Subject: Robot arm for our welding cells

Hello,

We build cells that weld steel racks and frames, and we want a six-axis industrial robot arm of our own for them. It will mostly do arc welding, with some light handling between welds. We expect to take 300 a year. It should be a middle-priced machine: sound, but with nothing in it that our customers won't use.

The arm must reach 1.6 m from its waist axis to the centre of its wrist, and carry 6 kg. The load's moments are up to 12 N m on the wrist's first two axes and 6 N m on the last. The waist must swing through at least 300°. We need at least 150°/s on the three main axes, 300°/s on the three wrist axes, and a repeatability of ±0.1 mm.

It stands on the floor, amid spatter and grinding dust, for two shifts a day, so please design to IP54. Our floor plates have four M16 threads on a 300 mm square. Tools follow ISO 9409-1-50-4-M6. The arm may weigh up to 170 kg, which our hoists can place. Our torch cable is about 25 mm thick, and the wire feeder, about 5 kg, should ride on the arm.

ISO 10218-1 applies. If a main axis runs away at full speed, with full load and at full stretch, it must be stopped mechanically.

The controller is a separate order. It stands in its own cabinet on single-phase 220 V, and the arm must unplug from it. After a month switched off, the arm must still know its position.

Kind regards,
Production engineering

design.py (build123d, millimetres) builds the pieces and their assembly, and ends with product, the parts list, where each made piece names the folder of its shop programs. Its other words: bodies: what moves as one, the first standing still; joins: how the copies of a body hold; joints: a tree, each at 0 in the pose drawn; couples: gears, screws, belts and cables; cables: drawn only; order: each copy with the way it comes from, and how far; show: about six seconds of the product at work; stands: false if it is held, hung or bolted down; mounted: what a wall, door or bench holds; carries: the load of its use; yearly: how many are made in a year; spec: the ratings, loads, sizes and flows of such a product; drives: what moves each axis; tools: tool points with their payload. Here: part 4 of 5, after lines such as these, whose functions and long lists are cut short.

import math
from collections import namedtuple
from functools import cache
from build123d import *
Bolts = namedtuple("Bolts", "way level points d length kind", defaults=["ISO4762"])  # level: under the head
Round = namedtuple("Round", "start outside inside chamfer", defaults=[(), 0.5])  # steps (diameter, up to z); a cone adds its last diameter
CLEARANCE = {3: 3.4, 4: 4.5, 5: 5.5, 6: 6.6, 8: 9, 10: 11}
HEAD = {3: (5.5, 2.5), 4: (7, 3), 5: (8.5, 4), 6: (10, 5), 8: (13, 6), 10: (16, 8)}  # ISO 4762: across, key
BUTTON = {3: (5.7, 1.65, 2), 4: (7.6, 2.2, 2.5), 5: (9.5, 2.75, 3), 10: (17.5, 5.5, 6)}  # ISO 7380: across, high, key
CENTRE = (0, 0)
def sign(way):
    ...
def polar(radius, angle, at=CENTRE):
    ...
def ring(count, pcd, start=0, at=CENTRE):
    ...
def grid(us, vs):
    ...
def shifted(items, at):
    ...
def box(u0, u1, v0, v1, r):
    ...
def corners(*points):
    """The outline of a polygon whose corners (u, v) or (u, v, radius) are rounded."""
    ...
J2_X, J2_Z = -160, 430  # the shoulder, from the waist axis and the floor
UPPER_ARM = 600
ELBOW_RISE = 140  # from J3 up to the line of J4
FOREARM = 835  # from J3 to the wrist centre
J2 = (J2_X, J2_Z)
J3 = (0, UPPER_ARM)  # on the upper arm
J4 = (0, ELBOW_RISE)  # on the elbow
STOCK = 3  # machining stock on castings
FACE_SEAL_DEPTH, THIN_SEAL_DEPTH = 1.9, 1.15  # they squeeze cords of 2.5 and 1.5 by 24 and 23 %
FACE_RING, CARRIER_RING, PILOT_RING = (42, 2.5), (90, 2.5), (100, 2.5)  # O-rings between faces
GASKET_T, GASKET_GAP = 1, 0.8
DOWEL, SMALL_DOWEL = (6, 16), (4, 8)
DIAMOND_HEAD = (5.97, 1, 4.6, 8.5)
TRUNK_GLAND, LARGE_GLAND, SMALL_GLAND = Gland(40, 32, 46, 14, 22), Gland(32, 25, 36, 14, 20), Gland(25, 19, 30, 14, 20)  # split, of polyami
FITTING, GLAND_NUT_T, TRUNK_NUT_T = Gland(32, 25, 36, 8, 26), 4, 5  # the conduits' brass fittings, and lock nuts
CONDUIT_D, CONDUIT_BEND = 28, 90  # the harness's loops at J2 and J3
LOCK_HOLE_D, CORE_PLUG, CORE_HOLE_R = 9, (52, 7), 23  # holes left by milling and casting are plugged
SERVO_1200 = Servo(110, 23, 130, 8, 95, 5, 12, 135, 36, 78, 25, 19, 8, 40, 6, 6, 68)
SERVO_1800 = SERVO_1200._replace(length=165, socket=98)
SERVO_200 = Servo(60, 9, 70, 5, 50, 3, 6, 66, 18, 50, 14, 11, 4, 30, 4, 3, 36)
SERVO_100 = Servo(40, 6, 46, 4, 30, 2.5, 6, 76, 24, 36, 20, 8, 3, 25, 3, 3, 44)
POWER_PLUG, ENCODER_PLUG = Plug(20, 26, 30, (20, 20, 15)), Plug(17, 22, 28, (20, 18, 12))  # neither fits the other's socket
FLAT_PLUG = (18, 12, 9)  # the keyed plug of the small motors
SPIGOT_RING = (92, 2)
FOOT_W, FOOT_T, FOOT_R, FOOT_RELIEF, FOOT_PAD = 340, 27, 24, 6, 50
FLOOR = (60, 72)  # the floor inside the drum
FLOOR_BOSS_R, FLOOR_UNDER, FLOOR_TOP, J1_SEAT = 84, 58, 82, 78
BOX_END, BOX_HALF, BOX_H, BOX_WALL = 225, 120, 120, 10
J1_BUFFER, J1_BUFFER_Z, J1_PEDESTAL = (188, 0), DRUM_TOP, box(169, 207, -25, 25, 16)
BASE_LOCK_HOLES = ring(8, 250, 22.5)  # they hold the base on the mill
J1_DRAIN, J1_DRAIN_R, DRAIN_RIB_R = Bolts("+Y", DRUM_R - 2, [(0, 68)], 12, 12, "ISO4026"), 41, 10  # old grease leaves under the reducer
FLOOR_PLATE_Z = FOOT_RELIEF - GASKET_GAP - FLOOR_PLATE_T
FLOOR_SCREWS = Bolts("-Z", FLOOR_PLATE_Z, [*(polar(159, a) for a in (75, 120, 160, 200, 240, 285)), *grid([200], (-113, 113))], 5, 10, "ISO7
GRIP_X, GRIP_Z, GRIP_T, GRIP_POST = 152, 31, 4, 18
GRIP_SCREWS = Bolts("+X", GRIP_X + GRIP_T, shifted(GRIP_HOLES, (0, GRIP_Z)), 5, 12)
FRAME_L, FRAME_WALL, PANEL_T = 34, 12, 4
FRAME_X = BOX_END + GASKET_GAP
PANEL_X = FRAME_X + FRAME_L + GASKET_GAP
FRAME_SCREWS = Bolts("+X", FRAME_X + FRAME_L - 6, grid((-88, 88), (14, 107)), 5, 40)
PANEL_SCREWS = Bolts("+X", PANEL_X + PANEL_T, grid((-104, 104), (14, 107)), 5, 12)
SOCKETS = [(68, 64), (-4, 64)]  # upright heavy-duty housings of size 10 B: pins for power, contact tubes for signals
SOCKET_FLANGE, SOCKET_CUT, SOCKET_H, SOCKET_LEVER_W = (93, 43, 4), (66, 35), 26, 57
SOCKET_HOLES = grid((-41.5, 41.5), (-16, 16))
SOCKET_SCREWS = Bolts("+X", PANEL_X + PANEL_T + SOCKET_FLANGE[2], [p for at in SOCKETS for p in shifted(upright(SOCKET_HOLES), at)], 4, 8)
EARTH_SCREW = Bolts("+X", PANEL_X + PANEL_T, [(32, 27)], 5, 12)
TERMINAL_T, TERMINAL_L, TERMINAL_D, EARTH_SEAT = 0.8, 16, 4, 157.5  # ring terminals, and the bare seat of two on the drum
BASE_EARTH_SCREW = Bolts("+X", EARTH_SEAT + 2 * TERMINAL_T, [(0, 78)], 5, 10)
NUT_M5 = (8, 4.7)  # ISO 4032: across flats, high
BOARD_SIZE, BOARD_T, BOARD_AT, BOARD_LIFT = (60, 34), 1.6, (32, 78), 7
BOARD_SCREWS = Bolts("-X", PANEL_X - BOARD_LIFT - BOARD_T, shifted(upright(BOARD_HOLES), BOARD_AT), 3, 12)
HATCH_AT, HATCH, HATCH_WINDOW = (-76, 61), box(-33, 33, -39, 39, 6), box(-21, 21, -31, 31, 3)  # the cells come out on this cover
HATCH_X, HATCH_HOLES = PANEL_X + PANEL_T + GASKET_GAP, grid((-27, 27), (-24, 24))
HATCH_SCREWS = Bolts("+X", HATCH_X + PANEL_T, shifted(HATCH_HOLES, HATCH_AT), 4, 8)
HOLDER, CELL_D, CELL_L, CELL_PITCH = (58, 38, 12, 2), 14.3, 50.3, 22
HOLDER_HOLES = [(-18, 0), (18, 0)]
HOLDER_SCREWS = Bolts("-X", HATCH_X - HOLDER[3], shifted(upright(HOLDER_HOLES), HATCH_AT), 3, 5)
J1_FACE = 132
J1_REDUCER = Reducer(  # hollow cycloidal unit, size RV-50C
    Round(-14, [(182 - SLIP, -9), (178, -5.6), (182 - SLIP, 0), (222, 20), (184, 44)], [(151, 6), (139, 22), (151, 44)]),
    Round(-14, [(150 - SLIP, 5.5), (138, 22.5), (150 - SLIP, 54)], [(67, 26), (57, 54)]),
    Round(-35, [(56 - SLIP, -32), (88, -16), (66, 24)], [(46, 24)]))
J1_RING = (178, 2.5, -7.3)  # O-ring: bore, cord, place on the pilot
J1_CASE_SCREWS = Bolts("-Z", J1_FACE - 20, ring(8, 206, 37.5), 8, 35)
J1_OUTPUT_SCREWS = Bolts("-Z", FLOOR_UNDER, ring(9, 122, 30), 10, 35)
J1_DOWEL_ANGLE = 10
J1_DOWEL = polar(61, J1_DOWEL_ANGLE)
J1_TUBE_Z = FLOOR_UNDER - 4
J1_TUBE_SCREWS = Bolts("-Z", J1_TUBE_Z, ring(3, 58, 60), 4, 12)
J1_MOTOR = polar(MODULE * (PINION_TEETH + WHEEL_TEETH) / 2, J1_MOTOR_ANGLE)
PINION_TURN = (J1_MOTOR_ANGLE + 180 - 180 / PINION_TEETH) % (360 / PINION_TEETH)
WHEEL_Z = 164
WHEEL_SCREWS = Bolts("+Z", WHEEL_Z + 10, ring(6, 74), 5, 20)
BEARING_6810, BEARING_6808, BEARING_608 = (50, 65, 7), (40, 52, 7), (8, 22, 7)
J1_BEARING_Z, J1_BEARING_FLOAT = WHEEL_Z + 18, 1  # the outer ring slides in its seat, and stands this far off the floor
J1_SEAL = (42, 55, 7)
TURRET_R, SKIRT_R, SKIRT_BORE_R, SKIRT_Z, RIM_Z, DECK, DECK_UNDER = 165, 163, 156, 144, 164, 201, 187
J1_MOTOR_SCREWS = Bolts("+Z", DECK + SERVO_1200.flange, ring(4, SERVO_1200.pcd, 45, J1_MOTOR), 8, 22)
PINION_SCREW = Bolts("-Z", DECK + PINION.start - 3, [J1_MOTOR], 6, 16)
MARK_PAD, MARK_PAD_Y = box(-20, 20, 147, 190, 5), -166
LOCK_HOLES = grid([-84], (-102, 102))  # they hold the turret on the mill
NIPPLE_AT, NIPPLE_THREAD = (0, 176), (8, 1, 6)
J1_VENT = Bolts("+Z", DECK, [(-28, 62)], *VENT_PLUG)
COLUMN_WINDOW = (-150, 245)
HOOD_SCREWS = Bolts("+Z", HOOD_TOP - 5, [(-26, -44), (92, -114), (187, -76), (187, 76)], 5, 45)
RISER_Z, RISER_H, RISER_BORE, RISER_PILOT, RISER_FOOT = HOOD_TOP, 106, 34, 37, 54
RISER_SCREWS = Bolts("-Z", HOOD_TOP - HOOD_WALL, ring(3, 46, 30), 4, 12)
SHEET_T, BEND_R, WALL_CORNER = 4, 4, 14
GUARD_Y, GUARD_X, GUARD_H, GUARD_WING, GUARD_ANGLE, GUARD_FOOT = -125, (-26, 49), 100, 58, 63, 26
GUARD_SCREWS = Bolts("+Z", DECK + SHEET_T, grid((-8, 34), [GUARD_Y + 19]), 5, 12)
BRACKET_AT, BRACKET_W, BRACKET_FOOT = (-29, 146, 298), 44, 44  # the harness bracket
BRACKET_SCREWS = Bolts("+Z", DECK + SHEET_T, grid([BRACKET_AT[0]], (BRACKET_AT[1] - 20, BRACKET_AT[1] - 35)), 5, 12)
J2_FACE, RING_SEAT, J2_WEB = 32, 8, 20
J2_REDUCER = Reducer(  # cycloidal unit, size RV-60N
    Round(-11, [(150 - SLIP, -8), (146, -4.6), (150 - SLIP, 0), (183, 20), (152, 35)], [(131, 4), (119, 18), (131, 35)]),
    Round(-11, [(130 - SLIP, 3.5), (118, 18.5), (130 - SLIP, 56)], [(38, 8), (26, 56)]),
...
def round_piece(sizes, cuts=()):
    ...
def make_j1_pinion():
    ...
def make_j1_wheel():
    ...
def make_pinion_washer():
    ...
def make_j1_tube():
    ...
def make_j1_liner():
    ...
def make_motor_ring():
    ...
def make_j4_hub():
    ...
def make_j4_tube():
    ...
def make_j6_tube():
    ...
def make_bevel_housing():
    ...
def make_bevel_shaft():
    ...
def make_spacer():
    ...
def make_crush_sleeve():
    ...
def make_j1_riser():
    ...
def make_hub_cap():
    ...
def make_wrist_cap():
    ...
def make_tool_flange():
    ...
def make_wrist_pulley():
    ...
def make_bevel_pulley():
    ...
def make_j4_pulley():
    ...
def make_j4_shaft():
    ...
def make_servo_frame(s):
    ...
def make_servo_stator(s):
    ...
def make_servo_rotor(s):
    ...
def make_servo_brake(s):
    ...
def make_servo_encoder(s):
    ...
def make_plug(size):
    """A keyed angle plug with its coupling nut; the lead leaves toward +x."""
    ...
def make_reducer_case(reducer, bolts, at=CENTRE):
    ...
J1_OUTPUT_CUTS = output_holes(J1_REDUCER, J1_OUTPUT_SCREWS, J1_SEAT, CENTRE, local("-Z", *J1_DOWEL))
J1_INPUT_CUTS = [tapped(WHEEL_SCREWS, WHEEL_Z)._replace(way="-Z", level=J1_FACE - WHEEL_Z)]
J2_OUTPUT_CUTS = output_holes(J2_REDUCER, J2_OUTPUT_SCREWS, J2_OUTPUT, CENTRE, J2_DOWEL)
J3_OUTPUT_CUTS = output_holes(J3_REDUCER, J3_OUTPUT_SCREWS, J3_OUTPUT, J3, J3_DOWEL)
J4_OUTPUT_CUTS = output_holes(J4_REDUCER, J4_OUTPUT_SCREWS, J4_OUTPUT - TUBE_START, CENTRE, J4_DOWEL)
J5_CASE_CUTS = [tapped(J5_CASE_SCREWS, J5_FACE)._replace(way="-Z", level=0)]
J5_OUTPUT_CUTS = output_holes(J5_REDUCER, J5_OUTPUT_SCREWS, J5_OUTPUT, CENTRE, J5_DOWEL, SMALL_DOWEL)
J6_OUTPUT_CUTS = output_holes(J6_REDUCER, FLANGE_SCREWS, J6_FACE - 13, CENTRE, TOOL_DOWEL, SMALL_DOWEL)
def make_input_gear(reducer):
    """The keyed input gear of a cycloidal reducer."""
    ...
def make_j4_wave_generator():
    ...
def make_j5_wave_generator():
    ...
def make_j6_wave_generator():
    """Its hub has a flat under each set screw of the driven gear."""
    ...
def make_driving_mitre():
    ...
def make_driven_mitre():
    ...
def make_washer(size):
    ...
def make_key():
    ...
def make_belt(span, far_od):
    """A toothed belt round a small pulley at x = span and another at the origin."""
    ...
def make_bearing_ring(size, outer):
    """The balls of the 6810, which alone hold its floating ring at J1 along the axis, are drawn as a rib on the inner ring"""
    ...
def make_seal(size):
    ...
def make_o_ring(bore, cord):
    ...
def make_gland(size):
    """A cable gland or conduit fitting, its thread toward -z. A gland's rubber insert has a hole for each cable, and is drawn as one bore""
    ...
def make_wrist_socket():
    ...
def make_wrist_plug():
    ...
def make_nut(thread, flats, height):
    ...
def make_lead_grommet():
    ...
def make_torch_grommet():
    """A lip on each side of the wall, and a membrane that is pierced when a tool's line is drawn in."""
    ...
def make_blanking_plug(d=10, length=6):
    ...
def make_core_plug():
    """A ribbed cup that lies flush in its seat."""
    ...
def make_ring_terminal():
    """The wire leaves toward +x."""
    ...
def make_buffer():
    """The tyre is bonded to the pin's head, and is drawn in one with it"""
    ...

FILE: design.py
def make_grease_nipple():
    with BuildPart() as part:
        add(turned("Z", [(0, -NIPPLE_THREAD[2]), (4, -NIPPLE_THREAD[2]), (4, 0), (2.3, 0), (2.3, 6), (3.2, 7.5), (2.3, 10), (0, 10)]))
        with BuildSketch():
            RegularPolygon(4.5, 6, major_radius=False)
        extrude(amount=3)
    return part.part


def make_panel_socket(male):
    """A bulkhead housing with its insert and its locking lever; its gasket is left out, and the lever is drawn in one with it"""
    (w, h, t), (cut_w, cut_h), lever = SOCKET_FLANGE, SOCKET_CUT, SOCKET_LEVER_W / 2
    with BuildPart() as part:
        add(flat(Flat(box(-w / 2, w / 2, -h / 2, h / 2, 4), [], [(SOCKET_HOLES, CLEARANCE[4])], t)))
        add(slab("Z", t, SOCKET_H, box(-36.5, 36.5, -h / 2, h / 2, 5)))
        add(slab("Z", 0, -12, box(1 - cut_w / 2, cut_w / 2 - 1, 1 - cut_h / 2, cut_h / 2 - 1, 2)))
        for end, side in grid((-1, 1), (-1, 1)):
            add(slab("Y", side * (h / 2 - 1), side * lever, [(end * 14, 14, 4)]))
            add(slab("Y", side * (lever - 4), side * (lever - 1), [(end * 14, 14, 7), (end * 40, 17, 5)]))
        add(slab("Z", SOCKET_H, t + (6 if male else 16), box(-33, 33, -18, 18, 3)), mode=Mode.SUBTRACT)
        with Locations((0, 0, t + 6)), GridLocations(8, 5, 7, 6):
            Cylinder(0.8, 10, align=(Align.CENTER, Align.CENTER, Align.MIN), mode=Mode.ADD if male else Mode.SUBTRACT)
    return part.part


def make_cell_holder():
    length, width, height, wall = HOLDER
    with BuildPart() as part:
        add(flat(Flat(box(-length / 2, length / 2, -width / 2, width / 2, 2), [], [(HOLDER_HOLES, CLEARANCE[3])], height)))
        add(slab("Z", height, wall, box(-CELL_L / 2, CELL_L / 2, -5, 5, 0)), mode=Mode.SUBTRACT)
        add([slab("X", -CELL_L / 2, CELL_L / 2, [(side * CELL_PITCH / 2, wall + CELL_D / 2, CELL_D / 2)]) for side in (-1, 1)], mode=Mode.SUBTRACT)
    return part.part


def make_cell():
    return round_piece(Round(0, [(CELL_D, CELL_L - 1.2), (5.1, CELL_L)], (), 0.4))


def make_board_spacer():
    return round_piece(Round(0, [(6, BOARD_LIFT)], [(3.2, BOARD_LIFT)], 0.2))


def make_clip(size):
    """A P-clip round cables that run along y, its tab on z = 0. It grips them through a rubber wrap"""
    bore, offset, width, t = size
    with BuildPart() as part:
        add(slab("Y", -width / 2, width / 2, [(offset, bore / 2 + t, bore / 2 + t)]))
        add(slab("Z", 0, t, box(-5, offset, -width / 2, width / 2, 0)))
        add(slab("Y", -width / 2, width / 2, [(offset, bore / 2 + t, bore / 2)]), mode=Mode.SUBTRACT)
        Hole(CLEARANCE[5] / 2)
    return part.part


def make_dowel(size):
    d, length = size
    return round_piece(Round(0, [(d, length)], (), d / 10))


def make_diamond_pin():
    """A round shank under a head with a lead-in; the lands lie on y."""
    (d, length), (across, land, relief, head) = DOWEL, DIAMOND_HEAD
    with BuildPart() as part:
        add(lathed(Round(0, [(d, length - head), (across, length)], (), d / 10)))
        for side in (-1, 1):
            flanks = [(relief / 2, 0), (land / 2, across / 2), (d, across / 2), (d, -across / 2), (land / 2, -across / 2)]
            add(slab("Z", length - head, length, corners(*((side * x, y) for x, y in flanks))), mode=Mode.SUBTRACT)
    return part.part


@cache
def make_screw(d, length, kind="ISO4762"):
    tip = min(0.12 * d, 0.6)
    if kind == "ISO4026":
        top, key, head = 0, d / 2, [(d / 2, 0), (0, 0)]
    elif kind == "ISO7380":
        across, top, key = BUTTON[d]
        head = [(d / 2, 0), (across / 2, 0), (across / 2, 0.15 * top), (0.45 * across, 0.4 * top), (0.3 * across, top), (0, top)]
    else:
        (across, key), top = HEAD[d], d
        head = [(d / 2, 0), (across / 2, 0), (across / 2, 0.9 * d), (0.45 * across, d), (0, d)]
    with BuildPart() as part:
        add(turned("Z", [(0, -length), (d / 2 - tip, -length), (d / 2, tip - length), *head]))
        with BuildSketch(Plane.XY.offset(top)):
            RegularPolygon(key / 2, 6, major_radius=False)
        extrude(amount=-0.55 * (top or d), mode=Mode.SUBTRACT)
    return part.part


# ---------------------------------------------------------------- places
WORLD = Location()
ARM_AT = Pos(J2_X, 0, J2_Z)
ELBOW_AT = ARM_AT * Pos(0, 0, UPPER_ARM)
TUBE_AT = ELBOW_AT * Pos(TUBE_START, 0, ELBOW_RISE)
WRIST_AT = ELBOW_AT * Pos(-FOREARM, 0, ELBOW_RISE)
J1_UNIT, J2_UNIT, J3_UNIT = on("-Z", J1_FACE), on("+Y", J2_FACE, J2), ELBOW_AT * on("+Y", J3_FACE)
J4_UNIT, J5_UNIT, J6_UNIT = ELBOW_AT * on("-X", J4_FACE, J4), WRIST_AT * on("-Y", J5_FACE), WRIST_AT * on("-X", J6_FACE)
BEVEL_AT, DRIVEN_MITRE_AT = WRIST_AT * on("-Y", 0), WRIST_AT * on("-X", 0, CENTRE, 180 / MITRE_TEETH)

# Each motor: its kind, the place of its flange, and how far its frame and its rotor are turned there.
MOTORS = {
    "J1": (SERVO_1200, on("+Z", DECK, J1_MOTOR), 0, PINION_TURN),
    "J2": (SERVO_1800, on("-Y", J2_MOTOR_Y, J2), 0, 0),
    "J3": (SERVO_1200, ELBOW_AT * on("-Y", J3_MOTOR_Y), -90, 0),
    "J4": (SERVO_200, ELBOW_AT * on("-X", CASE_FRONT, J4_MOTOR), 90, 0),
    "J5": (SERVO_100, WRIST_AT * on("-Y", CHEEK_SEAT, J5_MOTOR), -90, 0),
    "J6": (SERVO_100, WRIST_AT * on("+Y", -CHEEK_SEAT, J6_MOTOR), 90, 0),
}
SERVO_PARTS = {"frame": make_servo_frame, "stator": make_servo_stator, "rotor": make_servo_rotor, "brake": make_servo_brake, "encoder": make_servo_encoder}


def motor(axis, part):
    kind, place, frame_turn, rotor_turn = MOTORS[axis]
    return place * Rot(0, 0, rotor_turn if part == "rotor" else frame_turn) * SERVO_PARTS[part](kind)


def plug_places(axis, *turns):
    """The power plug and the encoder plug of a large motor."""
    s, place, frame_turn, _ = MOTORS[axis]
    sockets = ((s.side / 2, s.socket), (s.cap_d / 2, s.length + s.cap / 2))
    return [place * Rot(0, 0, frame_turn) * on("+X", x + 2, (0, z), turn) for (x, z), turn in zip(sockets, turns)]


PLUGS = [*plug_places("J1", 180, 180), *plug_places("J2", 180, 180), *plug_places("J3", -90, -20)]
ROUND_COVERS = [ARM_AT * on("+Y", HUB_FAR), ARM_AT * on("+Y", HUB_FAR, J3)]
JUNCTION_TOP = JUNCTION_SCREWS.level
SIDE_COVERS = [TUBE_AT * on(w, sign(w) * TUBE_SIDE, TUBE_COVER_AT) for w in ("-Y", "+Y")]
OVER_GASKET = Pos(0, 0, GASKET_GAP)
PULLEYS = [WRIST_AT * on(w, sign(w) * PULLEY_Y, p) for w, at in WRIST_SIDES for p in (at, CENTRE)]
J4_PULLEY_AT = ELBOW_AT * on("+X", J4_PULLEY_X, J4_MOTOR)

BRACKET_PLACE = Pos(*BRACKET_AT[:2], DECK) * Rot(0, 0, 180)
BELT_COVER_TOP = BELT_COVER_X + BELT_COVER_T
GRIP_AT = on("+X", GRIP_X, (0, GRIP_Z))
TRUNK_GLANDS = [GRIP_AT * Pos(0, 0, GRIP_T), on("+Z", RISER_Z + RISER_H)]
LARGE_GLAND_AT = ELBOW_AT * on("+X", BELT_COVER_TOP + BELT_COVER_BOSS[1], J4)
CONDUIT_GLANDS = [on("+Y", BRACKET_AT[1], BRACKET_AT[::2]), ELBOW_AT * on("+Y", JUNCTION_TOP, JUNCTION_GLAND, 30)]
CONDUIT_SWIVELS = [p * OVER_GASKET * Pos(0, 0, ROUND_COVER_T) for p in ROUND_COVERS]
GLAND_NUTS = [p * Pos(0, 0, -wall - GLAND_NUT_T) for p, wall in zip(CONDUIT_GLANDS + CONDUIT_SWIVELS, (SHEET_T, *3 * [ROUND_COVER_T]))]
WRIST_SOCKET_AT, J3_GLAND_AT = (ELBOW_AT * on("+X", BELT_COVER_TOP, at) for at in shifted(CASE_GLANDS, J4))
BUFFERS = [on("+Z", J1_BUFFER_Z, J1_BUFFER), ELBOW_AT * on("+Y", J3_BUFFER_Y, J3_BUFFER)]
CRUSH_SLEEVES = [frame * on(way, seat, (J2_STOP_R, J2_STOP_Y)) for frame, (_, seat, way) in zip(SEAT_FRAMES, J2_SEATS)]
# Each diamond pin's z points to its head, and its x lies on the line to the joint's axis.
DOWELS = [on("+Z", J1_SEAT, J1_DOWEL, J1_DOWEL_ANGLE), ARM_AT * on("+Y", J2_OUTPUT, J2_DOWEL), ELBOW_AT * on("+Y", J3_OUTPUT, J3_DOWEL),
          TUBE_AT * on("-X", J4_OUTPUT - TUBE_START, J4_DOWEL), TUBE_AT * on("-X", -TUBE_L, FORK_DOWEL), TUBE_AT * on("+X", -4, J4_DOWEL)]
SMALL_DOWELS = [WRIST_AT * on("+Y", J5_OUTPUT, J5_DOWEL), J6_UNIT * Pos(*TOOL_DOWEL, J6_REDUCER.output.outside[-1][1])]
HOLE_PLUGS = [*(on("+Z", FLOOR[1], at) for at in BASE_LOCK_HOLES), *(on("+Z", DECK + STOCK, at) for at in LOCK_HOLES)]
CORE_PLUGS = [on("+Y", J2_FACE, COLUMN_WINDOW), ARM_AT * on("+Y", HAND_HOLE_Y[1], HAND_HOLE)]
J4_FRONT_BEARING = ELBOW_AT * on("+X", BARREL_FRONT, J4)
J5_BEARINGS = [J5_UNIT * Pos(0, 0, z) for z in (-BEARING_6801[2], J5_L - BEARING_686[2])]
BEARINGS_6810 = [Pos(0, 0, J1_BEARING_Z), ELBOW_AT * on("+X", J4_BEARING_X, J4)]
IN_RECESS, IN_GROOVE = Pos(0, 0, -FACE_SEAL_DEPTH / 2), Pos(0, 0, -THIN_SEAL_DEPTH / 2)
FACE_RINGS = [on("-Z", FLOOR_UNDER), ARM_AT * on("-Y", J2_OUTPUT), ARM_AT * on("-Y", J3_OUTPUT, J3)]
TERMINALS = [*(on("-X", PANEL_X - k * TERMINAL_T, EARTH_SCREW.points[0], 180 * k) for k in (0, 1)),
             *(on("+X", EARTH_SEAT + k * TERMINAL_T, BASE_EARTH_SCREW.points[0], 180 * (1 - k)) for k in (0, 1)), ARM_AT * on("+Y", CLIP_SEAT, ARM_EARTH_SCREW.points[0], 90)]
SOCKET_PLACES = [on("+X", PANEL_X + PANEL_T, at, 90) for at in SOCKETS]
BOARD_PLACE, HOLDER_PLACE = on("-X", PANEL_X - BOARD_LIFT, BOARD_AT, 90), on("-X", HATCH_X, HATCH_AT, 90)
MITRE_SCREWS = [Bolts(way, MITRE_HUB_R, [(0, MITRE_SET_SCREW_Z)], 3, 5, "ISO4026") for way in ("+X", "+Y")]
# Grease nipples, grease plugs and vent plugs have taper threads
NIPPLES = [on("-Y", MARK_PAD_Y, NIPPLE_AT), *(ARM_AT * frame * on("+X", r) for frame, (_, r, _, _) in zip(NIPPLE_FRAMES, ARM_HUBS))]

# All screws go in with medium-strength thread locker, which also seals them; those of the reducers are of class 12.9
SCREWS = {  # name: the link that they are measured on, and their rows
    "Grip screw": (WORLD, GRIP_SCREWS), "Riser screw": (WORLD, RISER_SCREWS), "Base earth screw": (WORLD, BASE_EARTH_SCREW), "Turret vent plug": (WORLD, J1_VENT, J2_VENT),
    "Elbow vent plug": (ELBOW_AT, J3_VENT), "Forearm clip screw": (TUBE_AT, TUBE_CLIP_SCREW),
    "J1 drain plug": (WORLD, J1_DRAIN), "Wrist grease plug": (WRIST_AT, *WRIST_GREASE_PLUGS), "Box screw": (WORLD, FRAME_SCREWS), "Hatch screw": (WORLD, HATCH_SCREWS),
    "Floor plate screw": (WORLD, FLOOR_SCREWS), "Panel screw": (WORLD, PANEL_SCREWS), "Socket screw": (WORLD, SOCKET_SCREWS),
    "Earth screw": (WORLD, EARTH_SCREW), "Board screw": (WORLD, BOARD_SCREWS), "Holder screw": (WORLD, HOLDER_SCREWS),
    "J1 case screw": (WORLD, J1_CASE_SCREWS), "J1 output screw": (WORLD, J1_OUTPUT_SCREWS), "J1 tube screw": (WORLD, J1_TUBE_SCREWS),
    "Wheel screw": (WORLD, WHEEL_SCREWS), "Pinion screw": (WORLD, PINION_SCREW), "J1 motor screw": (WORLD, J1_MOTOR_SCREWS),
    "Hood screw": (WORLD, HOOD_SCREWS), "Guard screw": (WORLD, GUARD_SCREWS), "Bracket screw": (WORLD, BRACKET_SCREWS),
    "Ring screw": (WORLD, RING_SCREWS), "J2 motor screw": (WORLD, J2_MOTOR_SCREWS), "J2 case screw": (WORLD, J2_CASE_SCREWS),
    "Front sleeve screw": (SEAT_FRAMES[0], SLEEVE_SCREWS[0]), "Rear sleeve screw": (SEAT_FRAMES[1], SLEEVE_SCREWS[1]),
    "J2 draw screw": (WORLD, J2_DRAW_SCREW), "J2 output screw": (ARM_AT, J2_OUTPUT_SCREWS), "J3 output screw": (ARM_AT, J3_OUTPUT_SCREWS),
    "Hub cap screw": (ARM_AT, HUB_CAP_SCREWS), "Hub cover screw": (ARM_AT, HUB_COVER_SCREWS), "Arm earth screw": (ARM_AT, ARM_EARTH_SCREW),
    "Clip screw": (ARM_AT, CLIP_SCREW), "J3 case screw": (ELBOW_AT, J3_CASE_SCREWS), "J3 motor screw": (ELBOW_AT, J3_MOTOR_SCREWS),
    "J3 draw screw": (ELBOW_AT, J3_DRAW_SCREW), "Junction cover screw": (ELBOW_AT, JUNCTION_SCREWS), "Belt cover screw": (ELBOW_AT, BELT_COVER_SCREWS),
    "J4 case screw": (ELBOW_AT, J4_CASE_SCREWS), "J4 set screw": (ELBOW_AT, J4_SET_SCREWS), "J4 motor screw": (ELBOW_AT, J4_MOTOR_SCREWS),
    "J4 pulley screw": (ELBOW_AT, J4_PULLEY_SCREW), "J4 adjusting screw": (ELBOW_AT, J4_ADJUSTER), "J4 output screw": (TUBE_AT, J4_OUTPUT_SCREWS),
    "Tube cover screw": (TUBE_AT, *TUBE_COVER_SCREWS), "Fork screw": (WRIST_AT, FORK_SCREWS), "Wrist cover screw": (WRIST_AT, *WRIST_COVER_SCREWS),
    "Plate screw": (WRIST_AT, *PLATE_SCREWS), "Wrist motor screw": (WRIST_AT, *WRIST_MOTOR_SCREWS), "Wrist pulley screw": (WRIST_AT, *PULLEY_SCREWS),
    "J5 housing screw": (WRIST_AT, J5_HOUSING_SCREWS), "J5 case screw": (WRIST_AT, J5_CASE_SCREWS),
    "Cheek screw": (WRIST_AT, CHEEK_SCREWS), "J5 output screw": (WRIST_AT, J5_OUTPUT_SCREWS), "J6 case screw": (WRIST_AT, J6_CASE_SCREWS),
    "Mitre set screw": (DRIVEN_MITRE_AT, *MITRE_SCREWS), "Mitre end screw": (BEVEL_AT, MITRE_END_SCREW), "Cap screw": (WRIST_AT, CAP_SCREWS), "Flange screw": (WRIST_AT, FLANGE_SCREWS),
}


def screws(name):
    link, *rows = SCREWS[name]
    return [link * on(row.way, row.level, at) * make_screw(row.d, row.length, row.kind) for row in rows for at in row.points]


def each(places, piece):
    return [place * piece for place in places]


if __name__ == "__main__":
    assembly = Compound(children=[
        WORLD * make_base(),  # Base-1
        Pos(0, 0, FLOOR_PLATE_Z) * make_floor_plate(),  # Floor plate-1
        Pos(0, 0, FOOT_RELIEF - GASKET_T) * make_floor_gasket(),  # Floor gasket-1
        *each(HOLE_PLUGS, make_blanking_plug(LOCK_HOLE_D)),  # Hole plug
        *each(CORE_PLUGS, make_core_plug()),  # Core plug
        GRIP_AT * make_grip_plate(),  # Grip plate-1
        GRIP_AT * Pos(0, 0, -TRUNK_NUT_T) * make_nut(TRUNK_GLAND.thread, TRUNK_GLAND.flats, TRUNK_NUT_T),  # Trunk gland nut-1
        *each([on("+X", x) for x in (BOX_END, PANEL_X - GASKET_GAP)], make_box_gasket()),  # Box gasket
        *each(TERMINALS, make_ring_terminal()),  # Ring terminal
        on("-X", PANEL_X - 2 * TERMINAL_T, EARTH_SCREW.points[0]) * make_nut(EARTH_SCREW.d, *NUT_M5),  # Earth nut-1
        Pos(FRAME_X, 0, 0) * make_connector_box(),  # Connector box-1
        on("+X", PANEL_X) * make_panel(),  # Connector panel-1
        SOCKET_PLACES[0] * make_panel_socket(True),  # Panel socket-1
        SOCKET_PLACES[1] * make_panel_socket(False),  # Signal socket-1
        on("+X", PANEL_X + PANEL_T, HATCH_AT) * make_battery_gasket(),  # Battery gasket-1
        on("+X", HATCH_X, HATCH_AT) * make_battery_cover(),  # Battery cover-1
        BOARD_PLACE * make_battery_board(),  # Battery board-1
        *each([on("-X", PANEL_X, at) for at in BOARD_SCREWS.points], make_board_spacer()),  # Board spacer
        HOLDER_PLACE * make_cell_holder(),  # Cell holder-1
        *each([HOLDER_PLACE * on("+X", -CELL_L / 2, (s * CELL_PITCH / 2, HOLDER[3] + CELL_D / 2)) for s in (-1, 1)], make_cell()),  # Lithium cell
        J1_UNIT * make_reducer_case(J1_REDUCER, J1_CASE_SCREWS),  # J1 reducer case-1
        J1_UNIT * round_piece(J1_REDUCER.output, J1_OUTPUT_CUTS),  # J1 reducer carrier-1
        J1_UNIT * round_piece(J1_REDUCER.input, J1_INPUT_CUTS),  # J1 centre gear-1
        J1_UNIT * Pos(0, 0, J1_RING[2]) * make_o_ring(*J1_RING[:2]),  # J1 O-ring-1
        on("+Z", J1_SEAT) * IN_RECESS * make_o_ring(*CARRIER_RING),  # J1 carrier O-ring-1
        on("-Y", RING_SEAT, J2) * IN_RECESS * make_o_ring(*PILOT_RING),  # J2 pilot O-ring-1
        *each([p * IN_RECESS for p in FACE_RINGS], make_o_ring(*FACE_RING)),  # Face O-ring
        Pos(0, 0, WHEEL_Z) * make_j1_wheel(),  # J1 wheel-1
        Pos(*J1_MOTOR, DECK) * Rot(0, 0, PINION_TURN) * make_j1_pinion(),  # J1 pinion-1
        Pos(*J1_MOTOR, PINION_SCREW.level) * make_pinion_washer(),  # Pinion washer-1
        Pos(0, 0, J1_TUBE_Z) * make_j1_tube(),  # J1 cable tube-1
        Pos(0, 0, J1_TUBE_Z) * make_j1_liner(),  # J1 liner-1
        on("-Z", DECK) * make_seal(J1_SEAL),  # J1 lip seal-1
        *each(BEARINGS_6810, make_bearing_ring(BEARING_6810, True)),  # Bearing 6810 outer ring
        *each(BEARINGS_6810, make_bearing_ring(BEARING_6810, False)),  # Bearing 6810 inner ring
        WORLD * make_turret(),  # Turret-1
        *each(NIPPLES, make_grease_nipple()),  # Grease nipple
        WORLD * make_hood(),  # Hood-1
        Pos(0, 0, RISER_Z) * make_j1_riser(),  # J1 riser-1
        Pos(0, GUARD_Y, DECK) * make_guard(),  # Cable guard-1
        BRACKET_PLACE * make_harness_bracket(),  # Harness bracket-1
        on("-Y", RING_SEAT, J2) * make_motor_ring(),  # Motor ring-1
        J2_UNIT * make_reducer_case(J2_REDUCER, J2_CASE_SCREWS, J2),  # J2 reducer case-1
        J2_UNIT * round_piece(J2_REDUCER.output, J2_OUTPUT_CUTS),  # J2 reducer carrier-1
        J2_UNIT * make_input_gear(J2_REDUCER),  # J2 input gear-1
        J2_UNIT * Pos(0, 0, J2_RING[2]) * make_o_ring(*J2_RING[:2]),  # J2 O-ring-1
        ARM_AT * make_upper_arm(),  # Upper arm-1
        ARM_AT * on("+Y", CLIP_SEAT, CLIP_SCREW.points[0]) * make_clip(CLIP),  # Harness clip-1
        ARM_AT * on("+Y", HUB_FLOOR) * make_j2_clamp_ring(),  # J2 clamp ring-1
        ARM_AT * on("+Y", HUB_FLOOR, J3) * make_j3_clamp_ring(),  # J3 clamp ring-1
        *each([ARM_AT * on("+Y", HUB_CAP_Y, at) for at in HUB_CAP_SCREWS.points], make_hub_cap()),  # Hub cap
        ELBOW_AT * make_elbow(),  # Elbow housing-1
        J3_UNIT * make_reducer_case(J3_REDUCER, J3_CASE_SCREWS),  # J3 reducer case-1
        J3_UNIT * round_piece(J3_REDUCER.output, J3_OUTPUT_CUTS),  # J3 reducer carrier-1
        J3_UNIT * make_input_gear(J3_REDUCER),  # J3 input gear-1
        J3_UNIT * Pos(0, 0, J3_RING[2]) * make_o_ring(*J3_RING[:2]),  # J3 O-ring-1
        J4_UNIT * make_reducer_case(J4_REDUCER, J4_CASE_SCREWS, J4),  # J4 circular spline-1
        J4_UNIT * round_piece(J4_REDUCER.output, J4_OUTPUT_CUTS),  # J4 flexspline-1
        J4_UNIT * make_j4_wave_generator(),  # J4 wave generator-1
        ELBOW_AT * on("-X", J4_HUB_X, J4) * make_j4_hub(),  # J4 output hub-1
        J4_FRONT_BEARING * make_bearing_ring(BEARING_6818, True),  # Bearing 6818 outer ring-1
        J4_FRONT_BEARING * make_bearing_ring(BEARING_6818, False),  # Bearing 6818 inner ring-1
        *each([TUBE_AT * on("-X", TUBE_WALL_X, at) for at in J4_OUTPUT_SCREWS.points], make_washer(WASHER_M5)),  # J4 washer
        ELBOW_AT * on("-Y", J4_ACCESS_Y, J4_ACCESS) * make_blanking_plug(J4_ACCESS_D),  # Access plug-1
        WRIST_SOCKET_AT * make_wrist_socket(),  # Wrist socket-1
        WRIST_SOCKET_AT * Pos(0, 0, WRIST_SOCKET_H) * make_wrist_plug(),  # Wrist plug-1
        ELBOW_AT * on("+X", J4_SHAFT_X, J4) * make_j4_shaft(),  # J4 input shaft-1
        ELBOW_AT * on("+X", J4_PLATE_X, J4_MOTOR) * make_j4_motor_plate(),  # J4 motor plate-1
        J4_PULLEY_AT * make_j4_pulley(),  # J4 pulley-1
        ELBOW_AT * on("+X", J4_PULLEY_X + BELT_AT, J4, 180) * make_belt(J4_BELT_SPAN, LARGE_OD),  # J4 belt-1
        ELBOW_AT * on("+X", CASE_RIM, J4) * make_belt_gasket(),  # Belt case gasket-1
        ELBOW_AT * on("+X", BELT_COVER_X, J4) * make_belt_cover(),  # Belt cover-1
        ELBOW_AT * on("-Y", GROMMET_Y, J4_LEAD) * make_lead_grommet(),  # Lead grommet-1
        ELBOW_AT * on("-Y", JUNCTION_Y + GASKET_T) * make_junction_gasket(),  # Junction gasket-1
        ELBOW_AT * on("-Y", JUNCTION_TOP) * make_junction_cover(),  # Junction cover-1
        ELBOW_AT * on("-X", J4_TUBE_X, J4) * make_j4_tube(),  # J4 cable tube-1
        TUBE_AT * make_forearm_tube(),  # Forearm tube-1
        TUBE_AT * on("-Y", TUBE_CLIP_SEAT, TUBE_CLIP_SCREW.points[0], -90) * make_clip(TUBE_CLIP),  # Forearm clip-1
        WRIST_AT * make_fork(),  # Wrist fork-1

        WRIST_AT * on("-X", SLOT_END) * make_torch_grommet(),  # Torch grommet-1
        *each([WRIST_AT * on("-X", SLOT_END + 0.5, at) for at in FORK_SCREWS.points[:3]], make_blanking_plug()),  # Blanking plug
        *each([WRIST_AT * on("-Y", y) for y in (-CHEEK_RIM, CHEEK_RIM + GASKET_T)], make_wrist_gasket()),  # Wrist gasket
        WRIST_AT * on("-Y", -CHEEK_RIM) * OVER_GASKET * make_near_wrist_cover(),  # Near wrist cover-1
        WRIST_AT * on("+Y", CHEEK_RIM) * OVER_GASKET * make_far_wrist_cover(),  # Far wrist cover-1
        *each([WRIST_AT * on(w, sign(w) * CHEEK_SEAT, at) for w, at in WRIST_SIDES], make_motor_plate()),  # Wrist motor plate
        *each(PULLEYS[::2], make_wrist_pulley()),  # Wrist pulley
        *each(PULLEYS[::-2], make_bevel_pulley()),  # Bevel pulley
        *each([p * Pos(0, 0, PULLEY_L) for p in (*PULLEYS, J4_PULLEY_AT)], make_pulley_washer()),  # Pulley washer
        WRIST_AT * on("+Y", PULLEY_Y + BELT_AT, CENTRE, -J5_BELT_ANGLE) * make_belt(J5_BELT_SPAN, SMALL_OD),  # J5 belt-1
        WRIST_AT * on("-Y", -PULLEY_Y - BELT_AT, CENTRE, J6_BELT_ANGLE) * make_belt(J6_BELT_SPAN, SMALL_OD),  # J6 belt-1
        J5_UNIT * Pos(0, 0, -J5_HOUSING_T) * make_j5_input_housing(),  # J5 input housing-1
        J5_BEARINGS[0] * make_bearing_ring(BEARING_6801, True),  # Bearing 6801 outer ring-1
        J5_BEARINGS[0] * make_bearing_ring(BEARING_6801, False),  # Bearing 6801 inner ring-1
        J5_BEARINGS[1] * make_bearing_ring(BEARING_686, True),  # Bearing 686 outer ring-1
        J5_BEARINGS[1] * make_bearing_ring(BEARING_686, False),  # Bearing 686 inner ring-1
        J5_UNIT * round_piece(J5_REDUCER.case, J5_CASE_CUTS),  # J5 circular spline-1
        J5_UNIT * round_piece(J5_REDUCER.output, [*J5_OUTPUT_CUTS, seal_groove(J5_REDUCER, J5_FACE_RING)]),  # J5 flexspline-1
        J5_UNIT * Pos(0, 0, J5_L) * IN_GROOVE * make_o_ring(*J5_FACE_RING),  # J5 face O-ring-1
        J5_UNIT * make_j5_wave_generator(),  # J5 wave generator-1
        WRIST_AT * make_wrist_body(),  # Wrist body-1
        BEVEL_AT * make_bevel_housing(),  # Bevel housing-1
        BEVEL_AT * make_bevel_shaft(),  # Bevel shaft-1
        *each([BEVEL_AT * Pos(0, 0, z) for z in KEYS_AT], make_key()),  # Key
        BEVEL_AT * Pos(0, 0, SPACER_Z) * make_spacer(),  # Bearing spacer-1
        BEVEL_AT * Pos(0, 0, MITRE_END_SCREW.level) * make_mitre_washer(),  # Mitre washer-1
        BEVEL_AT * on("-Z", BEVEL_SEAL_Z + BEVEL_SEAL[2]) * make_seal(BEVEL_SEAL),  # Bevel shaft seal-1
        BEVEL_AT * on("-Z", EAR_SEAL_Z + EAR_SEAL[2]) * make_seal(EAR_SEAL),  # Wrist ear seal-1
        *each([BEVEL_AT * Pos(0, 0, z) for z in BEVEL_BEARINGS], make_bearing_ring(BEARING_608, True)),  # Bearing 608 outer ring
        *each([BEVEL_AT * Pos(0, 0, z) for z in BEVEL_BEARINGS], make_bearing_ring(BEARING_608, False)),  # Bearing 608 inner ring
        BEVEL_AT * Pos(0, 0, BEVEL_HOUSING.start) * make_bearing_ring(BEARING_6808, True),  # Bearing 6808 outer ring-1
        BEVEL_AT * Pos(0, 0, BEVEL_HOUSING.start) * make_bearing_ring(BEARING_6808, False),  # Bearing 6808 inner ring-1
        BEVEL_AT * make_driving_mitre(),  # Driving mitre gear-1
        DRIVEN_MITRE_AT * make_driven_mitre(),  # Driven mitre gear-1
        BEVEL_AT * Pos(0, 0, BEVEL_BEARINGS[0] - DRIVING_SHIM[2]) * make_washer(DRIVING_SHIM),  # Driving shim-1
        DRIVEN_MITRE_AT * Pos(0, 0, MITRE_BACK) * make_washer(DRIVEN_SHIM),  # Driven shim-1
        J6_UNIT * make_reducer_case(J6_REDUCER, J6_CASE_SCREWS),  # J6 circular spline-1
        J6_UNIT * round_piece(J6_REDUCER.output, [*J6_OUTPUT_CUTS, seal_groove(J6_REDUCER, J6_FACE_RING)]),  # J6 flexspline-1
        J6_UNIT * IN_GROOVE * make_o_ring(*J6_CASE_RING),  # J6 case O-ring-1
        J6_UNIT * Pos(0, 0, J6_REDUCER.output.outside[-1][1]) * IN_GROOVE * make_o_ring(*J6_FACE_RING),  # J6 face O-ring-1
        J6_UNIT * make_j6_wave_generator(),  # J6 wave generator-1
        *each([J6_UNIT * Pos(0, 0, z) for z in J6_BEARINGS], make_bearing_ring(BEARING_6805, True)),  # J6 unit outer ring
        *each([J6_UNIT * Pos(0, 0, z) for z in J6_BEARINGS], make_bearing_ring(BEARING_6805, False)),  # J6 unit inner ring
        WRIST_AT * on("-X", HOUSING_X[1]) * make_wrist_cap(),  # Wrist cap-1
        WRIST_AT * on("-X", 0) * make_tool_flange(),  # Tool flange-1
        WRIST_AT * on("-X", 0) * make_j6_tube(),  # J6 tube-1
        WRIST_AT * on("-X", J6_SEAL_X + J6_SEAL[2]) * make_seal(J6_SEAL),  # J6 lip seal-1
        motor("J1", "frame"),  # J1 motor frame-1
        motor("J1", "stator"),  # J1 motor stator-1
        motor("J1", "rotor"),  # J1 motor rotor-1
        motor("J1", "brake"),  # J1 motor brake-1
        motor("J1", "encoder"),  # J1 motor encoder-1
        motor("J2", "frame"),  # J2 motor frame-1
        motor("J2", "stator"),  # J2 motor stator-1
        motor("J2", "rotor"),  # J2 motor rotor-1
        motor("J2", "brake"),  # J2 motor brake-1
        motor("J2", "encoder"),  # J2 motor encoder-1
        motor("J3", "frame"),  # J3 motor frame-1
        motor("J3", "stator"),  # J3 motor stator-1
        motor("J3", "rotor"),  # J3 motor rotor-1
        motor("J3", "brake"),  # J3 motor brake-1
        motor("J3", "encoder"),  # J3 motor encoder-1
        motor("J4", "frame"),  # J4 motor frame-1
        motor("J4", "stator"),  # J4 motor stator-1
        motor("J4", "rotor"),  # J4 motor rotor-1
        motor("J4", "brake"),  # J4 motor brake-1
        motor("J4", "encoder"),  # J4 motor encoder-1
        motor("J5", "frame"),  # J5 motor frame-1
        motor("J5", "stator"),  # J5 motor stator-1
        motor("J5", "rotor"),  # J5 motor rotor-1
        motor("J5", "brake"),  # J5 motor brake-1
        motor("J5", "encoder"),  # J5 motor encoder-1
        motor("J6", "frame"),  # J6 motor frame-1
        motor("J6", "stator"),  # J6 motor stator-1
        motor("J6", "rotor"),  # J6 motor rotor-1
        motor("J6", "brake"),  # J6 motor brake-1
        motor("J6", "encoder"),  # J6 motor encoder-1
        *each([MOTORS[axis][1] * Pos(0, 0, -2.45) for axis in ("J1", "J2", "J3")], make_o_ring(*SPIGOT_RING)),  # Motor O-ring
        *each(PLUGS[::2], make_plug(POWER_PLUG)),  # Motor plug
        *each(PLUGS[1::2], make_plug(ENCODER_PLUG)),  # Encoder plug
        *each(ROUND_COVERS, make_round_gasket()),  # Round gasket
        *each([p * OVER_GASKET for p in ROUND_COVERS], make_round_cover()),  # Round cover
        *each(SIDE_COVERS, make_side_gasket()),  # Side gasket
        *each([p * OVER_GASKET for p in SIDE_COVERS], make_side_cover()),  # Side cover
        *each(TRUNK_GLANDS, make_gland(TRUNK_GLAND)),  # Trunk gland
        LARGE_GLAND_AT * make_gland(LARGE_GLAND),  # Large gland-1
        *each(CONDUIT_GLANDS, make_gland(FITTING)),  # Conduit gland
        *each(CONDUIT_SWIVELS, make_gland(FITTING)),  # Conduit swivel
        *each(GLAND_NUTS, make_nut(FITTING.thread, FITTING.flats, GLAND_NUT_T)),  # Gland nut
        J3_GLAND_AT * make_gland(SMALL_GLAND),  # Small gland-1
        *each(BUFFERS, make_buffer()),  # Stop buffer
        *each(CRUSH_SLEEVES, make_crush_sleeve()),  # Crush sleeve
        *each([p * Pos(0, 0, -DOWEL[1] / 2) for p in DOWELS], make_diamond_pin()),  # Dowel
        *each([p * Pos(0, 0, -SMALL_DOWEL[1] / 2) for p in SMALL_DOWELS], make_dowel(SMALL_DOWEL)),  # Small dowel
        *screws("Grip screw"),  # Grip screw
        *screws("Riser screw"),  # Riser screw
        *screws("Base earth screw"),  # Base earth screw
        *screws("Turret vent plug"),  # Turret vent plug
        *screws("Elbow vent plug"),  # Elbow vent plug
        *screws("Forearm clip screw"),  # Forearm clip screw
        *screws("J1 drain plug"),  # J1 drain plug
        *screws("Wrist grease plug"),  # Wrist grease plug
        *screws("Box screw"),  # Box screw
        *screws("Hatch screw"),  # Hatch screw
        *screws("Floor plate screw"),  # Floor plate screw
        *screws("Panel screw"),  # Panel screw
        *screws("Socket screw"),  # Socket screw
        *screws("Earth screw"),  # Earth screw
        *screws("Board screw"),  # Board screw
        *screws("Holder screw"),  # Holder screw
        *screws("J1 case screw"),  # J1 case screw
        *screws("J1 output screw"),  # J1 output screw
        *screws("J1 tube screw"),  # J1 tube screw
        *screws("Wheel screw"),  # Wheel screw
        *screws("Pinion screw"),  # Pinion screw
        *screws("J1 motor screw"),  # J1 motor screw
        *screws("Hood screw"),  # Hood screw
        *screws("Guard screw"),  # Guard screw
        *screws("Bracket screw"),  # Bracket screw
        *screws("Ring screw"),  # Ring screw
        *screws("J2 motor screw"),  # J2 motor screw
        *screws("J2 case screw"),  # J2 case screw
        *screws("Front sleeve screw"),  # Front sleeve screw
        *screws("Rear sleeve screw"),  # Rear sleeve screw
        *screws("J2 draw screw"),  # J2 draw screw
        *screws("J2 output screw"),  # J2 output screw
        *screws("J3 output screw"),  # J3 output screw
        *screws("Hub cap screw"),  # Hub cap screw
        *screws("Hub cover screw"),  # Hub cover screw
        *screws("Arm earth screw"),  # Arm earth screw
        *screws("Clip screw"),  # Clip screw
        *screws("J3 case screw"),  # J3 case screw
        *screws("J3 motor screw"),  # J3 motor screw
        *screws("J3 draw screw"),  # J3 draw screw
        *screws("Junction cover screw"),  # Junction cover screw
        *screws("Belt cover screw"),  # Belt cover screw
        *screws("J4 case screw"),  # J4 case screw
        *screws("J4 set screw"),  # J4 set screw
        *screws("J4 motor screw"),  # J4 motor screw
        *screws("J4 pulley screw"),  # J4 pulley screw
        *screws("J4 adjusting screw"),  # J4 adjusting screw
        *screws("J4 output screw"),  # J4 output screw
        *screws("Tube cover screw"),  # Tube cover screw
        *screws("Fork screw"),  # Fork screw
        *screws("Wrist cover screw"),  # Wrist cover screw
        *screws("Plate screw"),  # Plate screw
        *screws("Wrist motor screw"),  # Wrist motor screw
        *screws("Wrist pulley screw"),  # Wrist pulley screw
        *screws("Cheek screw"),  # Cheek screw
        *screws("J5 housing screw"),  # J5 housing screw
        *screws("J5 case screw"),  # J5 case screw
        *screws("J5 output screw"),  # J5 output screw
        *screws("J6 case screw"),  # J6 case screw
        *screws("Mitre set screw"),  # Mitre set screw
        *screws("Mitre end screw"),  # Mitre end screw
        *screws("Cap screw"),  # Cap screw
        *screws("Flange screw"),  # Flange screw
    ])


# ---------------------------------------------------------------- harness
def where(link, *point):
    return (link * Pos(*point)).position


def lay(path, offset=(0, 0, 0)):
    """A cable beside a path of (body, point) and (body, corner, bend radius). Between two bodies it hangs free."""
    offset, through = Vector(offset), []
    points = [Vector(p[1]) for p in path]
    for k, (body, _, *radius) in enumerate(path):
        a = (points[k] - points[k - 1] if k else points[1] - points[0]).normalized()
        b = (points[k + 1] - points[k]).normalized() if k + 1 < len(path) else a
        if not radius:
            through.append((body, points[k] + offset, a))
            continue
        angle = a.get_angle(b)
        reach = radius[0] * math.tan(math.radians(angle / 2))
        if path[k - 1][0] == body:
            through.append((body, points[k] - a * reach + offset, a))
        offset = offset.rotate(Axis((0, 0, 0), a.cross(b)), angle)
        if path[k + 1][0] == body:
            through.append((body, points[k] + b * reach + offset, b))
    return through


# Each joint twists a length of torsion cable that lies greased, unbound and free between two grips. No length takes more than 360 degrees a metre:
#   J1, 165 degrees in 0.47 m, from the base's gland through one bend of 50 and up to the riser's gland. The cables are of the grade for
#     720 degrees a metre, so they also bear it if all the twist gathers in the 0.28 m upright;
#   J2, 135 degrees in 0.69 m, and J3, 170 degrees in 0.67 m, from the arm's clip over a hub cap, through a swivel on the axis and a loop of conduit;
#   J4, 180 degrees in 0.55 m, from the belt cover through a slack coil to the forearm's clip.
BEND, BUNDLE_BEND, CELLAR_BEND, CELLAR_Z, LOOP_Y, SLEEVE_D = 25, 32, 50, 15, 280, 22
COIL_X, COIL_PITCH, COIL_R, COIL_CORNERS = -62, 88, 31, 7
GRIP_MOUTH, RISER_MOUTH = (where(place, 0, 0, TRUNK_GLAND.height) for place in TRUNK_GLANDS)
WAIST = [("base", GRIP_MOUTH), ("base", (GRIP_X - 27, 0, GRIP_Z), 150), ("base", (0, 0, CELLAR_Z), CELLAR_BEND), ("base", (0, 0, 76)),
         ("turret", (0, 0, RISER_Z + RISER_H - TRUNK_GLAND.length)), ("turret", RISER_MOUTH)]
DESCENT = (-38, -54)  # the trunk arches over from the riser, and comes down here
J2_LOOP = [("turret", (BRACKET_AT[0], LOOP_Y, BRACKET_AT[2]), CONDUIT_BEND), ("upper arm", where(ARM_AT, 0, LOOP_Y, 0), CONDUIT_BEND)]
J3_LOOP = [("upper arm", where(ELBOW_AT, 0, LOOP_Y, 0), CONDUIT_BEND), ("elbow", where(ELBOW_AT, JUNCTION_GLAND[0], LOOP_Y, JUNCTION_GLAND[1]), CONDUIT_BEND)]
LOWER_RUN = [("upper arm", where(ARM_AT, 0, HARNESS_HUB_Y, 0), BUNDLE_BEND), ("upper arm", where(ARM_AT, HARNESS_X, HARNESS_Y, 230), 150)]
UPPER_RUN = [("upper arm", where(ARM_AT, HARNESS_X, HARNESS_Y, 470), 150), ("upper arm", where(ELBOW_AT, 0, HARNESS_HUB_Y, 0), BUNDLE_BEND)]
TO_ARM = [("turret", (*DESCENT, BRACKET_AT[2] + 40)), ("turret", (*DESCENT, BRACKET_AT[2]), BUNDLE_BEND), ("turret", (DESCENT[0], 50, BRACKET_AT[2]), 120),
          ("turret", (BRACKET_AT[0], 105, BRACKET_AT[2]), 120), *J2_LOOP, *LOWER_RUN]
TRUNK = [*TO_ARM, *UPPER_RUN, *J3_LOOP, ("elbow", where(ELBOW_AT, JUNCTION_GLAND[0], JUNCTION_Y - 4, JUNCTION_GLAND[1]))]
SOCKET_BACK = PANEL_X + PANEL_T - 12


def plug_end(body, number, corner=30):
    """The last corner before an angle plug, and the plug's mouth."""
    z, length, _ = (POWER_PLUG, ENCODER_PLUG)[number % 2].outlet
    return [(body, where(PLUGS[number], length + corner, 0, z), BEND), (body, where(PLUGS[number], length, 0, z))]


def in_elbow(*points):
    return [("elbow", where(ELBOW_AT, *p), BEND) for p in points]


def through_waist(lane):
    """From gland to gland; lane: its place in the J1 tube."""
    return lay(WAIST, (0, lane[1], lane[0]))


def motor_cable(name, branch):
    """From a pin of a panel socket round a loop that lets the panel be drawn off, in one lane through the waist, and on along a branch of its own."""
    d, lane, socket, pin, (first, middle, last), far, top, low = HARNESS[name]
    waist, (y, z) = through_waist(lane), shifted([pin], SOCKETS[socket])[0]
    start = waist[0][1]
    turns = [(first, y, z), (middle, far, top), (middle, far, low), (last, start.Y, start.Z)]
    slack = lay([("base", (SOCKET_BACK, y, z)), *(("base", at, 3 * d + 0.5) for at in turns), ("base", start)])
    return cable(d, [*slack[:-1], *waist, *branch(waist[-1][1])])


def to_plug(number, *turns):
    """From the riser to a plug of J1 or J2. The first turn is a height over the gland."""
    rise, *others = turns
    return lambda mouth: lay([("turret", mouth), ("turret", mouth + Vector(0, 0, rise), BEND), *(("turret", at, BEND) for at in others), *plug_end("turret", number)])[1:]


def in_trunk(path, lane, rise, branch):
    """From the riser over an arch that begins this far above the gland, along a lane of the trunk, and on."""
    def route(mouth):
        trunk = lay(path, (*lane, 0))
        start, (body, end, heading) = trunk[0][1], trunk[-1]
        r = math.hypot(start.X - mouth.X, start.Y - mouth.Y) / 2 - 1
        arch = lay([("turret", mouth), *(("turret", (at.X, at.Y, mouth.Z + rise + r), r) for at in (mouth, start)), ("turret", start)])
        return [*arch[1:-1], *trunk, *lay([(body, end), (body, end + heading * 12, branch[0][2]), *branch])[1:]]
    return route


def cable(d, through, finish="black rubber"):
    return {"d": d, "finish": finish, "through": [[body, [round(v, 2) for v in at], [round(v, 3) for v in way]] for body, at, way in through]}


def conduit(first, loop, last):
    """A corrugated conduit from the mouth of one fitting to that of the next."""
    return cable(CONDUIT_D, lay([(loop[0][0], where(first, 0, 0, FITTING.height)), *loop, (loop[1][0], where(last, 0, 0, FITTING.height))]), "black plastic")


def sleeve(*path):
    """A split braided sleeve, tied on at the clip, takes the rub where the trunk twists in the upper arm."""
    return cable(SLEEVE_D, lay(path), "grey plastic")


def in_arm(z):
    return "upper arm", where(ARM_AT, HARNESS_X, HARNESS_Y, z)


def through_barrel(gland, side):
    """From the junction box round the J4 reducer, to the line of a gland or socket in the belt cover."""
    y, z = gland[0], ELBOW_RISE + gland[1] + 3.6 * side
    return in_elbow((JUNCTION_GLAND[0] + 2, 82, (z + ELBOW_RISE + 8) / 2), (-108, y + 4, z), (-90, y, z))


def j3_branch(side, plug):
    y, z = CASE_GLANDS[1][0], ELBOW_RISE + CASE_GLANDS[1][1] + 3.6 * side
    return [*through_barrel(CASE_GLANDS[1], side), *in_elbow((6 + 2 * side, y, z), (104 + 4 * side, y - 4, 40), (98 + 5 * side, -30, -72)), *plug_end("elbow", plug)]


def wrist_branch(side):
    return [*through_barrel(CASE_GLANDS[0], side), ("elbow", where(WRIST_SOCKET_AT, 0, 3.6 * side, -WRIST_SOCKET.length))]


def forearm_lead(side, axis):
    """From the plug on the belt cover to a wrist motor. With the clip slack, the coil lets the motor's plug be drawn out of the cheek."""
    s, place, turn, _ = MOTORS[axis]
    plug = place * Rot(0, 0, turn) * Pos((s.side + FLAT_PLUG[2]) / 2, 0, s.socket + FLAT_PLUG[1] / 2)
    mouth = BELT_COVER_TOP + WRIST_SOCKET_H + WRIST_PLUG.height
    coil = [(COIL_X - COIL_PITCH * k / 4, *polar(COIL_R, 90 * k)) for k in range(COIL_CORNERS)]
    clip_x, *clip = TUBE_CLIP_AT
    pair = lay([("elbow", where(WRIST_SOCKET_AT, 0, 0, mouth - BELT_COVER_TOP)),
                *(("elbow", where(ELBOW_AT, mouth + 24, v, ELBOW_RISE + w), 22.5) for v, w in (CASE_GLANDS[0], CENTRE)),
                ("elbow", where(ELBOW_AT, J4_TUBE_X + 8, 0, ELBOW_RISE)), ("forearm", where(TUBE_AT, -12, 0, 0)),
                *(("forearm", where(TUBE_AT, *at), BEND) for at in ((-28, 0, 0), *coil, (clip_x + 17, *clip))),
                ("forearm", where(TUBE_AT, clip_x - 10, *clip))], (0, *polar(3.6 * side, 115)))
    _, end, heading = pair[-1]
    turns = [end + heading * 12, where(WRIST_AT, FORK_BACK, 7 * side, 8), *([where(WRIST_AT, J6_MOTOR[0] + 20, -23, 17)] if side < 0 else []), where(plug, 0, 0, 35)]
    return cable(7, [*pair, *lay([("forearm", end), *(("forearm", at, 22) for at in turns), ("forearm", plug.position)])[1:]])


def terminal_end(number, body="base"):
    """The mouth of a ring terminal, and the first corner after it."""
    return [(body, where(TERMINALS[number], TERMINAL_L, 0, TERMINAL_D / 2)), (body, where(TERMINALS[number], TERMINAL_L + 12, 0, TERMINAL_D / 2), 9)]


def earth_wire(first, *corners_and_end):
    return cable(3, lay([*terminal_end(first), *corners_and_end]), "green PVC")


def arm_earth_wire():
    waist = through_waist(EARTH_LANE)
    start = waist[0][1]
    first = lay([*terminal_end(3), ("base", (start.X + 12, 24, start.Z + 10), 9), ("base", start + Vector(12, 0, 0), 9), ("base", start)])
    onward = in_trunk([*TO_ARM, in_arm(255)], polar(9, 217), 2, terminal_end(4, "upper arm")[::-1])
    return cable(3, [*first[:-1], *waist, *onward(waist[-1][1])], "green PVC")


def battery_lead(start, end, *turns):
    """A twin lead: plus and minus."""
    return cable(2.5, lay([("base", start), *(("base", at, 8) for at in turns), ("base", end)]), "red PVC")


def cell_lead(side, end):
    """It has slack to take the cover out with its cells."""
    start = where(HOLDER_PLACE, side * (CELL_L / 2 + 2), side * CELL_PITCH / 2, HOLDER[2])
    return battery_lead(start, end, (200, start.Y, start.Z), (LEAD_X, -30, end.Z), (LEAD_X, end.Y, end.Z))


LANES = ring(5, 12.8, 37)  # in the trunk
# Each cable's diameter and lane in the waist; its socket and pin; its loop behind the panel: x in, round and out, then y, top and bottom of the turn.
# The thick cables lie outside in the waist's bend, at 7 diameters.
HARNESS = {
    "J1 power": (8, (-6, 9.7), 0, (5, -1), (210, 210, 211), -48, 76, 10), "J1 encoder": (6, (2, 12.2), 1, (-6, -25), (232, 232, 232), 55, 86, 18),
    "J2 power": (8, (-6, -9.7), 0, (-9, 26), (202, 202, 203), -59, 107, 34), "J2 encoder": (6, (2, -12.2), 1, (-11, 3), (231, 240, 226), 34, 103, 10),
    "J3 power": (8, (-11.4, 0), 0, (7, 8), (193, 193, 207), -83, 108, 19), "J3 encoder": (6, (10.2, 0), 1, (-1, 18), (215, 215, 215), 86, 84, 46),
    "J4": (7, (4, -4.2), 0, (10, -25), (222, 222, 222), -29, 111, 57), "J5": (7, (4, 4.2), 0, (-11, 9), (204, 212, 237), -86, 99, 47),
    "J6": (7, (-2.6, 0), 0, (-1, -25), (221, 232, 201), -44, 93, 25),
}
EARTH_LANE = (9, 8.5)
J4_BRANCH = [*in_elbow((JUNCTION_GLAND[0] + 2, 82, ELBOW_RISE), (J4_LEAD[0] + 2, 45, ELBOW_RISE - 4), (J4_LEAD[0], 18, J4_LEAD[1])),
             ("elbow", where(ELBOW_AT, J4_LEAD[0], J4_MOTOR[0] + FLAT_PLUG[0] / 2, J4_LEAD[1]))]
BOARD_PLUGS = [(12, 8), (-12, 8), (0, -8)]  # cell A, cell B, encoders
BOARD_LEADS, LEAD_X = [where(BOARD_PLACE, *at, BOARD_T + 7) for at in BOARD_PLUGS], 235
EARTH_PIN, BACKUP_PIN = (SOCKETS[0][0] - 9, SOCKETS[0][1] - 16), (SOCKETS[1][0] + 10, SOCKETS[1][1] - 6)
